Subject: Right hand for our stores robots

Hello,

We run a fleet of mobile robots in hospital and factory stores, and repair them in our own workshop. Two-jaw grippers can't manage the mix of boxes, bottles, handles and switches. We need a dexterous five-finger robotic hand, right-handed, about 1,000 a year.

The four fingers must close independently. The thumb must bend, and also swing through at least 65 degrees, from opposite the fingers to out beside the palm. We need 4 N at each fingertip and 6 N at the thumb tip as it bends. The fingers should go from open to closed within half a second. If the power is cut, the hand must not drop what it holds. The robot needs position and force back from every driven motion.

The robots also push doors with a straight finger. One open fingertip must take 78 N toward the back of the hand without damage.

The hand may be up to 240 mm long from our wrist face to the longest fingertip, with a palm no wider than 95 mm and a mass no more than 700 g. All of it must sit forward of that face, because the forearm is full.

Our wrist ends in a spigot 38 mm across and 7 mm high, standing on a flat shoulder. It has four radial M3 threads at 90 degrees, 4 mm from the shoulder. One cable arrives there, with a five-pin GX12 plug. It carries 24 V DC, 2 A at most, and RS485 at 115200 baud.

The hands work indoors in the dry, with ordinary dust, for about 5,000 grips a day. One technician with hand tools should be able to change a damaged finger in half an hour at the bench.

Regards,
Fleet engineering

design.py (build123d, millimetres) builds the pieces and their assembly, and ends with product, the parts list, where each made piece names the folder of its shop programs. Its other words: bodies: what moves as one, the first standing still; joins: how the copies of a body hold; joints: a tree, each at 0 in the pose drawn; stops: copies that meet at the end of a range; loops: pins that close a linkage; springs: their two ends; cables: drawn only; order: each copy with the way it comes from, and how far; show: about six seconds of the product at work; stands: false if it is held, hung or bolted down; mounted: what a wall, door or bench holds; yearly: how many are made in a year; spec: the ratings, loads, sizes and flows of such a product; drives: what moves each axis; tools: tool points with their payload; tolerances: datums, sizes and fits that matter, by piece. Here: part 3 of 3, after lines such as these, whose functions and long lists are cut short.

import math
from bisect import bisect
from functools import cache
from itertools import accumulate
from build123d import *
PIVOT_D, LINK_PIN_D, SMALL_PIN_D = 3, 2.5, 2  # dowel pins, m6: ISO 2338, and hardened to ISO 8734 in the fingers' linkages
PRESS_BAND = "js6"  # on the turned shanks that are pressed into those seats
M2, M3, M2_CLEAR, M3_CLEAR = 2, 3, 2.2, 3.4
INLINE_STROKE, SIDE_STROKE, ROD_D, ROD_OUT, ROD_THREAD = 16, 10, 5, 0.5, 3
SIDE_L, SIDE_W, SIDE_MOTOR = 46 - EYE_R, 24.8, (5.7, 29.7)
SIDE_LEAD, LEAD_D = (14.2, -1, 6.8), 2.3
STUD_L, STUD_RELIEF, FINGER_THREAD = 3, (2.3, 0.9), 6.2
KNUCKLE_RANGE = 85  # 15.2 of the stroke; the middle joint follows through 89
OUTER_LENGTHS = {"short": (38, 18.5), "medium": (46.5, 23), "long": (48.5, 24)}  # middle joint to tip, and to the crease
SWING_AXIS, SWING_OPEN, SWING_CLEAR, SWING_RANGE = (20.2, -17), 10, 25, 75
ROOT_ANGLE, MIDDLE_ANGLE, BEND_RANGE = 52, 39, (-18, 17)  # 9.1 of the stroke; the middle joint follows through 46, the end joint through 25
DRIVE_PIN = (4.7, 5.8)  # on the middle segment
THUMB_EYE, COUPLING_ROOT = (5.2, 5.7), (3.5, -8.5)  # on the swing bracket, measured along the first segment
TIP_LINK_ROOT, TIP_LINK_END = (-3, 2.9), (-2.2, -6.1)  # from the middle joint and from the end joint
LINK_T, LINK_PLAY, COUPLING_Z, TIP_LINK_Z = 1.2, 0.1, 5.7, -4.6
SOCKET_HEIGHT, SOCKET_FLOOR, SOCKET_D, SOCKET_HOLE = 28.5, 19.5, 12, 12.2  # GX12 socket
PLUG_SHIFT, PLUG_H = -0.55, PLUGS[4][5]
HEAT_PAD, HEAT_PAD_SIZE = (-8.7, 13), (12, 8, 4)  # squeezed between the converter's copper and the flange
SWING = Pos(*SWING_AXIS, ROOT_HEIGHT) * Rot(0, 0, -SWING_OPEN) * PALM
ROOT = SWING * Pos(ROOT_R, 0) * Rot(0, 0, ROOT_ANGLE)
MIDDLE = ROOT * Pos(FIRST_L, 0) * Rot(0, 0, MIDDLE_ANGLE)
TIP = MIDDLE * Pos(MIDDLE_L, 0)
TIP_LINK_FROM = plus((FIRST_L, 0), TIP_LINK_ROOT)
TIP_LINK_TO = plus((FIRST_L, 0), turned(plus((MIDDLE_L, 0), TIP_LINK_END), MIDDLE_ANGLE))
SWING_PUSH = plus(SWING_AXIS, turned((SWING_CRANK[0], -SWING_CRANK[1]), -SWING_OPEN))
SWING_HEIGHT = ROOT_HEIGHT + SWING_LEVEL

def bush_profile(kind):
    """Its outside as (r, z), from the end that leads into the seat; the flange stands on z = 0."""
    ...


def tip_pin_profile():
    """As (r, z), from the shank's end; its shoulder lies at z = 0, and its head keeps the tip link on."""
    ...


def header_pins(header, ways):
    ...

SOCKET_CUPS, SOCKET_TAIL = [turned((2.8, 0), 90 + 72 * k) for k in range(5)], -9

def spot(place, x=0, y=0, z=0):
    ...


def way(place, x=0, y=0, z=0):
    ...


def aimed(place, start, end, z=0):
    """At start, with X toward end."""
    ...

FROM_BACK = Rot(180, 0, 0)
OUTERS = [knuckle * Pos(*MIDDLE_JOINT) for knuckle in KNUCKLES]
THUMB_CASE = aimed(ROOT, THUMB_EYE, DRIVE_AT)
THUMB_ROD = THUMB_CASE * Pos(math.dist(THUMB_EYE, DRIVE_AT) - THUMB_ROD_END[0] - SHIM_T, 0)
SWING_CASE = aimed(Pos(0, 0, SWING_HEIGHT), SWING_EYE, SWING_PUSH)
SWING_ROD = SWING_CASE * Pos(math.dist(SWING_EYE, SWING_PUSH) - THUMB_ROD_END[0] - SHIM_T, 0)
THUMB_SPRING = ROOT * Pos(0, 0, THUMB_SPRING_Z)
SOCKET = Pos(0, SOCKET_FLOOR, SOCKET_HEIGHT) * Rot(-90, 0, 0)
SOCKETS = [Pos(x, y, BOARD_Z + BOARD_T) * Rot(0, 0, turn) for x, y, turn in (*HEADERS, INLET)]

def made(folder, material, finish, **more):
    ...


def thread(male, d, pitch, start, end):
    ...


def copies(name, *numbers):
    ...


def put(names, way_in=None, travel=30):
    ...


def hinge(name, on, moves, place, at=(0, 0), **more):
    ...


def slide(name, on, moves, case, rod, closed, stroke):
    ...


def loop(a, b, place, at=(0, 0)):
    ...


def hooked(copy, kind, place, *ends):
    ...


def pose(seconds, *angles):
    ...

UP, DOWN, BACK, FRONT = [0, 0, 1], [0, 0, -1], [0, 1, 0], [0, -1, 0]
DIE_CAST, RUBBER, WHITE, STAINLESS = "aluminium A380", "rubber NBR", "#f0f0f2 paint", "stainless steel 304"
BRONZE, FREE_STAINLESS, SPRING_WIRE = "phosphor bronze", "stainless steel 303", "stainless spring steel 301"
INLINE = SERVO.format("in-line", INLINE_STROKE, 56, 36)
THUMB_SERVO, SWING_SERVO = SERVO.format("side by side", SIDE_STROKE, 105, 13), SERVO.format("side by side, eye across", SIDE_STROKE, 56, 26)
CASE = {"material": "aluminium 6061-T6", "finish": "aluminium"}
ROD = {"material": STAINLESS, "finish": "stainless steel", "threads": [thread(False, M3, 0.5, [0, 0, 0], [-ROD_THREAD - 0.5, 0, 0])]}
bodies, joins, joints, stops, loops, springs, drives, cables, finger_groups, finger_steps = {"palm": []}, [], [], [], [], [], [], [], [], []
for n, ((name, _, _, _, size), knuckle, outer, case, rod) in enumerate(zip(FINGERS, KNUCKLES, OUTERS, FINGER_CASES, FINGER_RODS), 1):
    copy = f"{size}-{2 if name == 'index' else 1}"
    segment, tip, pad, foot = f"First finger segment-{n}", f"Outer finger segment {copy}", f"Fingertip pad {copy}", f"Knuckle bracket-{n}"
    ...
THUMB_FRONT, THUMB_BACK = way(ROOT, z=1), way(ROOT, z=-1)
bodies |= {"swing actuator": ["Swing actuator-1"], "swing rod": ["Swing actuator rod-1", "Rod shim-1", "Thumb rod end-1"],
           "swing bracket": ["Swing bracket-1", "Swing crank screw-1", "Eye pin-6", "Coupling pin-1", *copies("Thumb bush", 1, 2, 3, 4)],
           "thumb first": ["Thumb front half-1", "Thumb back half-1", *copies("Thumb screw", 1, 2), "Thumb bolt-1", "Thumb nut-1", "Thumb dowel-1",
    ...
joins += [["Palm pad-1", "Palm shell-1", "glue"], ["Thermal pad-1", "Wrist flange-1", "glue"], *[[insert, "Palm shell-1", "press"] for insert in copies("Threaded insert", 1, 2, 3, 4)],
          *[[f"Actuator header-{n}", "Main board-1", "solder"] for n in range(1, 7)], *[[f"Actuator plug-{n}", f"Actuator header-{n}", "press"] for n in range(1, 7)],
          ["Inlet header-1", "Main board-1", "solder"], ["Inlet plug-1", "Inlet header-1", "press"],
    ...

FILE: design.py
# Swung fully out, the thumb closes onto the side of the palm at a bend of 6, and the controller stops it there; from SWING_CLEAR on it bends all the way.
# The controller also keeps the digits apart.
joints += [hinge("thumb swing", "palm", "swing bracket", Pos(*SWING_AXIS, SWING_HEIGHT) * FROM_BACK, range=[0, SWING_RANGE]),
           hinge("swing eye", "palm", "swing actuator", SWING_CASE), slide("swing stroke", "swing actuator", "swing rod", SWING_CASE, SWING_ROD, SIDE_L, SIDE_STROKE),
           hinge("thumb bend", "swing bracket", "thumb first", ROOT, range=list(BEND_RANGE), after={"thumb swing": SWING_CLEAR}),
           hinge("thumb middle joint", "thumb first", "thumb middle", MIDDLE), hinge("thumb end joint", "thumb middle", "thumb tip", TIP),
           hinge("thumb eye", "swing bracket", "thumb actuator", THUMB_CASE), slide("thumb stroke", "thumb actuator", "thumb rod", THUMB_CASE, THUMB_ROD, SIDE_L, SIDE_STROKE),
           hinge("coupling link", "swing bracket", "coupling link", ROOT * Pos(0, 0, COUPLING_Z + LINK_T / 2), COUPLING_ROOT),
           hinge("tip link", "thumb first", "tip link", ROOT * Pos(0, 0, TIP_LINK_Z + LINK_T / 2), TIP_LINK_FROM)]
loops += [loop("swing rod", "swing bracket", Pos(*SWING_PUSH, SWING_HEIGHT)), loop("thumb rod", "thumb middle", MIDDLE, DRIVE_PIN),
          loop("coupling link", "thumb middle", MIDDLE * Pos(0, 0, COUPLING_Z + LINK_T / 2), DRIVE_PIN), loop("tip link", "thumb tip", TIP * Pos(0, 0, TIP_LINK_Z + LINK_T / 2), TIP_LINK_END)]
springs.append(hooked("Thumb spring-1", "thumb", THUMB_SPRING, "swing bracket", "thumb first"))
drives += [{"joint": "thumb swing", "by": ["Swing actuator-1", "Swing actuator rod-1"], "rated": 0.33, "peak": 0.47, "speed": 230},
           {"joint": "thumb bend", "by": ["Thumb actuator-1", "Thumb actuator rod-1"], "rated": 1.55, "peak": 2.2, "speed": 50}]

# Rails: 24 V from the wrist socket, rated 2 A, and 4.4 A for the moment that all six motors start or stall, through a 5 A fuse, a reverse-blocking transistor and a surge diode;
# 8 V 12 A from the board's synchronous converter, which the controller measures by a shunt and switches; 3.3 V 0.05 A from a 0.3 A step-down converter on the 24 V.
# Each actuator holds its own motor driver, potentiometer and force sensor, peaks at 2 A, and takes 8 V, ground and two serial lines from one 2 A header with a resettable fuse:
# J2 little, J3 ring, J4 middle, J5 index, J6 thumb bend, J7 thumb swing. J1 takes 24 V and ground on two 3 A pins each, and RS485 A, B.
# The hand has no brake, fan or stop button: the host cuts the 24 V, and the lead screws hold.
SWING_LEAD = SWING_CASE * Rot(-90, 0, 0) * Pos(SIDE_LEAD[0], SIDE_LEAD[1], -SIDE_LEAD[2])
# The thumb's two leads pass the post on either side. Each lead bows enough to lift its plug out.
cables += [{"d": LEAD_D, "finish": "black rubber", "through": [
    ["thumb actuator", spot(THUMB_CASE, *SIDE_LEAD), way(THUMB_CASE, -1)], ["swing bracket", spot(SWING, 5.6, 4.9, 7), way(SWING, -1, -0.45)],
    ["palm", [13.9, -16.5, 58.8], [-0.2, 0.7, -0.7]], ["palm", [15.5, -10.5, 44], [0.2, 0.3, -0.9]], ["palm", [17, -2, 34.5], [0, 0.7, -0.7]], ["palm", spot(SOCKETS[4], 0, PLUG_SHIFT, PLUG_H), DOWN]]},
    {"d": LEAD_D, "finish": "black rubber", "through": [
        ["swing actuator", spot(SWING_LEAD), way(SWING_CASE, -1)], ["palm", [-19.7, -19.9, 60.5], [-1, 0, -1]], ["palm", [-22.4, -18.6, 53.2], [0.1, 0.3, -1]],
        ["palm", [-16.5, -10.9, 43.4], [0.5, 1.2, -1]], ["palm", [-17, -2, 34.5], [0, 0.7, -0.7]], ["palm", spot(SOCKETS[5], 0, PLUG_SHIFT, PLUG_H), DOWN]]}]
# Colour and cup of each wire: A and B, 24 V twice, ground twice; the fifth cup is spare.
INLET_WIRES = [("yellow", 4), ("green", 3), ("red", 2), ("red", 2), ("black", 1), ("black", 1)]
for pin, (colour, cup) in zip(header_pins((0, 0, 0), 6), INLET_WIRES):
    cables.append({"d": 1, "finish": f"{colour} plastic", "through": [["palm", spot(SOCKET, *SOCKET_CUPS[cup], SOCKET_TAIL), FRONT], ["palm", spot(SOCKETS[6], pin[0], PLUG_SHIFT, PLUG_H), DOWN]]})

BARREL_PIECES = {"Thumb root pin": "root", "Thumb middle pin": "middle", "Thumb end pin": "end"}
PRESSED_SHANKS = {"Finger bush": bush_profile("finger"), "Thumb bush": bush_profile("thumb"), "Link root hub": bush_profile("root hub"), "Link drive hub": bush_profile("drive hub"),
                  "Tip link pin": tip_pin_profile()}
product = {
    "name": "Five-finger dexterous robot hand",
    "yearly": 1000,
    "pieces": {
        "Wrist flange": made("wrist_flange", "aluminium 6061-T6", "aluminium"),
        "Wrist post": made("wrist_post", "aluminium 6061-T6", "aluminium"),
        "Palm frame": made("palm_frame", "aluminium 7075-T6", "aluminium"),
        "Back shell": made("back_shell", "PC-ABS", "#f0f0f2 plastic"),
        "Palm shell": made("palm_shell", "PC-ABS", "#f0f0f2 plastic"),
        "Palm pad": made("palm_pad", RUBBER, "black rubber"),
        "Main board": made("main_board", "FR4", "green"),
        "Knuckle bracket": made("knuckle_bracket", "aluminium 7075-T6", "aluminium"),
        "Actuator mount": made("actuator_mount", "aluminium 6061-T6", "aluminium"),
        "First finger segment": made("first_segment", DIE_CAST, WHITE),
        "Finger sleeve": made("finger_sleeve", RUBBER, "black rubber"),
        **{f"Outer finger segment {size}": made(f"outer_segment_{size}", DIE_CAST, WHITE) for size in OUTER_LENGTHS},
        **{f"Fingertip pad {size}": made(f"fingertip_pad_{size}", RUBBER, "black rubber") for size in OUTER_LENGTHS},
        "Follower link": made("follower_link", BRONZE, "nickel"),
        "Return spring": made("return_spring", SPRING_WIRE, "stainless steel", flexible=True),
        "Thumb spring": made("thumb_spring", SPRING_WIRE, "stainless steel", flexible=True),
        "Finger rod end": made("finger_rod_end", BRONZE, "nickel", threads=[thread(True, M3, 0.5, [-STUD_L, 0, 0], [FINGER_THREAD - STUD_L, 0, 0])]),
        "Thumb rod end": made("thumb_rod_end", BRONZE, "nickel", threads=[thread(True, M3, 0.5, [-STUD_L, 0, 0], [-STUD_RELIEF[1], 0, 0])]),
        **{name: made(name.lower().replace(" ", "_"), BRONZE, "bronze") for name in ("Finger bush", "Thumb bush", "Link root hub", "Link drive hub")},
        **{name: made(name.lower().replace(" ", "_"), FREE_STAINLESS, "stainless steel") for name in (*BARREL_PIECES, "Tip link pin", "Swing crank screw")},
        "Thumb base": made("thumb_base", "aluminium 7075-T6", "aluminium"),
        "Swing bracket": made("swing_bracket", "aluminium 7075-T6", "#1c1c1e anodised aluminium"),
        "Thumb front half": made("thumb_front_half", DIE_CAST, "#1a1a1a paint"),
        "Thumb back half": made("thumb_back_half", DIE_CAST, "#1a1a1a paint"),
        "Thumb coupling link": made("coupling_link", STAINLESS, "stainless steel"),
        "Thumb tip link": made("tip_link", BRONZE, "nickel"),
        "Thumb middle segment": made("thumb_middle", DIE_CAST, WHITE),
        "Thumb sleeve": made("thumb_sleeve", RUBBER, "black rubber"),
        "Thumb tip segment": made("thumb_tip", DIE_CAST, WHITE),
        "Thumb tip pad": made("thumb_tip_pad", RUBBER, "black rubber"),
        "Finger actuator": {"bought": INLINE, **CASE, "grams": 29},
        "Finger actuator rod": {"bought": INLINE, **ROD, "grams": 3},
        "Thumb actuator": {"bought": THUMB_SERVO, **CASE, "grams": 30},
        "Thumb actuator rod": {"bought": THUMB_SERVO, **ROD, "grams": 2},
        "Swing actuator": {"bought": SWING_SERVO, **CASE, "grams": 30},
        "Swing actuator rod": {"bought": SWING_SERVO, **ROD, "grams": 2},
        "Rod shim": {"bought": "shim rings 3 x 5, stainless, 0.1 to 0.35, picked on assembly", "material": STAINLESS, "finish": "stainless steel", "grams": 0.02},
        **{name: {"bought": f"ISO2338 {size}", "finish": "stainless steel"} for name, size in (
            ("Eye pin", "3x8"), ("Swing pin", "3x18"), ("Coupling pin", "2.5x14"), ("Thumb dowel", "2x6"))},
        **{name: {"bought": f"dowel pin ISO 8734 {d} x {length} C1, hardened stainless steel", "material": "stainless steel 420", "finish": "stainless steel", "grams": grams}
           for name, d, length, grams in (("Joint pin", PIVOT_D, 14, 0.76), ("Crank pin", PIVOT_D, 14, 0.76), ("Link pin", LINK_PIN_D, 8, 0.3), ("Follower pin", SMALL_PIN_D, 8, 0.19))},
        # Class 10.9. All screws and rod ends take thread lock, but for the eight screws of the shells: it would craze their plastic.
        **{name: {"bought": f"ISO10642 {size}", "finish": "blackened steel"} for name, size in (
            ("Bracket screw", "M2x8"), ("Mount screw", "M2x5"), ("Heel screw", "M2x6"), ("Post screw", "M3x10"))},
        **{name: {"bought": size, "finish": "stainless steel"} for name, size in (
            ("Shell screw", "ISO4762 M2x8"), ("Board screw", "ISO4762 M2x8"), ("Rail screw", "ISO4762 M2x10"), ("Base screw", "ISO4762 M2x14"), ("Pin screw", "ISO10642 M2x5"),
            ("Thumb screw", "ISO4762 M2x10"), ("Thumb bolt", "ISO4762 M2x16"), ("Thumb nut", "ISO4032 M2"), ("Lock nut", "ISO4035 M3"))},
        "Threaded insert": {"bought": "INSERT M2x4"},
        "Board spacer": {"bought": "spacer 4 x 2.2 x 3.5, brass", "material": "brass C360", "finish": "brass", "grams": 0.25},
        "Thermal pad": {"bought": "silicone thermal gap pad {} x {} x {}, 5 W/mK, self-adhesive".format(*HEAT_PAD_SIZE), "material": "silicone", "finish": "grey rubber", "grams": 1.2},
        "Actuator header": {"bought": "JST B4B-PH-K header, 4 ways, 2 A", "finish": "white plastic", "grams": 0.2},
        "Actuator plug": {"bought": "JST PHR-4 plug, keyed, 2 A", "finish": "white plastic", "grams": 0.2},
        "Inlet header": {"bought": "JST B6B-EH-A header, 6 ways, 3 A", "finish": "white plastic", "grams": 0.4},
        "Inlet plug": {"bought": "JST EHR-6 plug, keyed, 3 A", "finish": "white plastic", "grams": 0.4},
        "Wrist socket": {"bought": "GX12 panel socket, 5 pins, 5 A", "finish": "nickel", "grams": 6, "threads": [thread(True, SOCKET_D, 1, [0, 0, 0], [0, 0, -6.5])]},
        "Socket nut": {"bought": "GX12 panel nut M12 x 1", "finish": "nickel", "grams": 1.2, "threads": [thread(False, SOCKET_D, 1, [0, 0, 0], [0, 0, 2.5])]},
    },
    "bodies": bodies, "joins": joins, "joints": joints, "stops": stops, "loops": loops, "springs": springs, "drives": drives, "cables": cables,
    "tools": [{"on": "Fingertip pad medium-2", "at": spot(OUTERS[3], 39, 10.2), "payload_kg": 0.4}, {"on": "Thumb tip pad-1", "at": spot(TIP, 18, 6.5), "payload_kg": 0.6}],
    "order": [
        *finger_groups,

        {"group": "swing drive", "steps": [put(["Swing actuator-1", "Swing actuator rod-1"]), put("Rod shim-1", way(SWING_CASE, 1), 8), put("Thumb rod end-1", way(SWING_CASE, 1), 8),
                                           put("Actuator mount-5", BACK, 12), put("Eye pin-5", DOWN, 12)]},
        {"group": "palm cover", "steps": [put("Palm shell-1"), put(copies("Threaded insert", 1, 2, 3, 4), BACK, 10), put("Palm pad-1", FRONT)]},
        {"group": "thumb drive", "steps": [put(["Thumb actuator-1", "Thumb actuator rod-1"]), put("Rod shim-2", way(THUMB_CASE, 1), 8), put("Thumb rod end-2", way(THUMB_CASE, 1), 8)]},
        {"group": "thumb back", "steps": [put("Thumb back half-1"), put("Thumb bush-6", THUMB_BACK, 8), put("Thumb dowel-1", THUMB_FRONT, 10), put("Thumb tip link-1", THUMB_FRONT, 12),
                                          put("Tip link pin-1", THUMB_FRONT, 12), put("Thumb spring-1", THUMB_FRONT, 12)]},
        {"group": "thumb front", "steps": [put("Thumb front half-1"), put("Thumb bush-5", THUMB_FRONT, 8)]},
        {"group": "coupling", "steps": [put("Thumb coupling link-1"), put(["Link root hub-1", "Link drive hub-1"], THUMB_BACK, 8)]},
        {"group": "thumb middle", "steps": [put("Thumb middle segment-1"), put("Thumb sleeve-1", way(MIDDLE, 1), 25)]},
        {"group": "thumb tip", "steps": [put("Thumb tip segment-1"), put("Thumb tip pad-1", way(TIP, 1), 25), put("Thumb bush-7", THUMB_FRONT, 8), put("Thumb bush-8", THUMB_BACK, 8)]},
        # All that is pressed is pressed on the bench, into single pieces. The thumb itself opens with screws.
        {"group": "thumb", "steps": [
            put("Swing bracket-1"), put("Thumb bush-1", UP, 8), put("Thumb bush-2", DOWN, 8), put("Thumb bush-3", THUMB_FRONT, 8), put("Thumb bush-4", THUMB_BACK, 8),
            put("Coupling pin-1", THUMB_FRONT, 16), put("@thumb drive", way(THUMB_CASE, 1), 25), put("Eye pin-6", THUMB_FRONT, 14),
            put("Thumb base-1", way(SWING, -1, 0, -0.6), 20), put("Swing pin-1", UP, 25),
            put("@thumb back", THUMB_BACK, 25), put("@coupling", THUMB_FRONT, 15), put("@thumb front", THUMB_FRONT, 25),
            put("Thumb root pin-1", THUMB_FRONT, 25), put("Thumb nut-1", THUMB_FRONT, 8), put([*copies("Thumb screw", 1, 2), "Thumb bolt-1"], THUMB_BACK, 25),
            put("@thumb middle", way(aimed(ROOT, TIP_LINK_FROM, TIP_LINK_TO), 1), 45), put(copies("Thumb middle pin", 1, 2), THUMB_FRONT, 25), put("@thumb tip", way(MIDDLE, 1), 20),
            put("Thumb end pin-1", THUMB_FRONT, 22), put("Link pin-5", THUMB_BACK, 16), put(copies("Pin screw", 1, 2, 3, 4), THUMB_BACK, 12)]},
        {"group": "board", "steps": [put("Main board-1"), put([*copies("Actuator header", *range(1, 7)), "Inlet header-1"], UP, 10)]},
        {"group": "wrist", "steps": [put("Wrist flange-1"), put([*copies("Board spacer", 1, 2, 3, 4), "Thermal pad-1"], UP, 10), put("@board", UP, 15), put(copies("Board screw", 1, 2, 3, 4), UP, 15)]},
        {"group": "back cover", "steps": [put("Back shell-1"), put("Wrist socket-1", BACK, 25), put("Socket nut-1", FRONT, 25)]},
        # Everything is screwed to the frame, each drive while it is in plain view.
        put("Palm frame-1"), put("@swing drive", FRONT, 25), put("Mount screw-5", BACK, 25),
        *finger_steps, put([*copies("Bracket screw", *range(1, 9)), *copies("Mount screw", 1, 2, 3, 4)], FRONT, 25), put("Wrist post-1", FRONT, 20), put(copies("Post screw", 1, 2, 3, 4), BACK, 20),
        put("@palm cover", FRONT, 40), put([*copies("Rail screw", 1, 2), *copies("Heel screw", 1, 2)], BACK, 25),
        {"put": ["@thumb"], "path": [[0, -0.6, 0], [5, 0, 0], [0, -40, 0]]}, put(copies("Base screw", 1, 2), BACK, 25), put("Swing crank screw-1", DOWN, 65),
        put("@wrist", DOWN, 30), put(copies("Post screw", 5, 6, 7, 8), DOWN, 20),
        {"put": [*copies("Actuator plug", *range(1, 7)), "Inlet plug-1"], "path": [[0, 0, 7], [0, 30, 0]]},
        put("@back cover", BACK, 40), put(copies("Shell screw", 1, 2, 3, 4), BACK, 20)],
    "show": [pose(0.5, 0, 0, 0, 0, 0, BEND_RANGE[0]), pose(0.8, *[KNUCKLE_RANGE] * 4, 0, BEND_RANGE[0]), pose(0.7, KNUCKLE_RANGE, KNUCKLE_RANGE, 0, 0, 0, BEND_RANGE[0]),
             pose(0.7, 0, 0, 0, 0, 68, BEND_RANGE[0]), pose(0.9, 20, 25, 30, 40, 68, -4), pose(0.5, 0, 0, 0, 0, 68, -4),
             pose(0.8, 0, 0, 0, 0, SWING_RANGE, BEND_RANGE[1]), pose(0.6, 0, 0, 0, 0, SWING_RANGE, 0), pose(0.6, 0, 0, 0, 0, 0, 0)],
    "tolerances": {"together": [["Thumb front half", "Thumb back half"]],  # root hole and bush seats, with the dowel in; the halves stay a pair
                   **{name: {"features": [{"at": [r, 0, z / 2], "size": PRESS_BAND}]} for name, (_, (r, z), *_) in PRESSED_SHANKS.items()}},
    "stands": False, "mounted": ["Wrist flange-1"],
    "spec": {"grams": 540, "size": [None, None, 217.8], "volts": 24, "watts": 48,
             "loads": [{"on": "Fingertip pad long-1", "newtons": 78, "way": BACK, "at": spot(OUTERS[2], 38, 9.7)},  # 8 kg on an open finger, borne by its stops
                       {"on": "Thumb tip pad-1", "newtons": 6, "way": way(TIP, y=-1), "at": spot(TIP, 18, 6.5)}]},
}
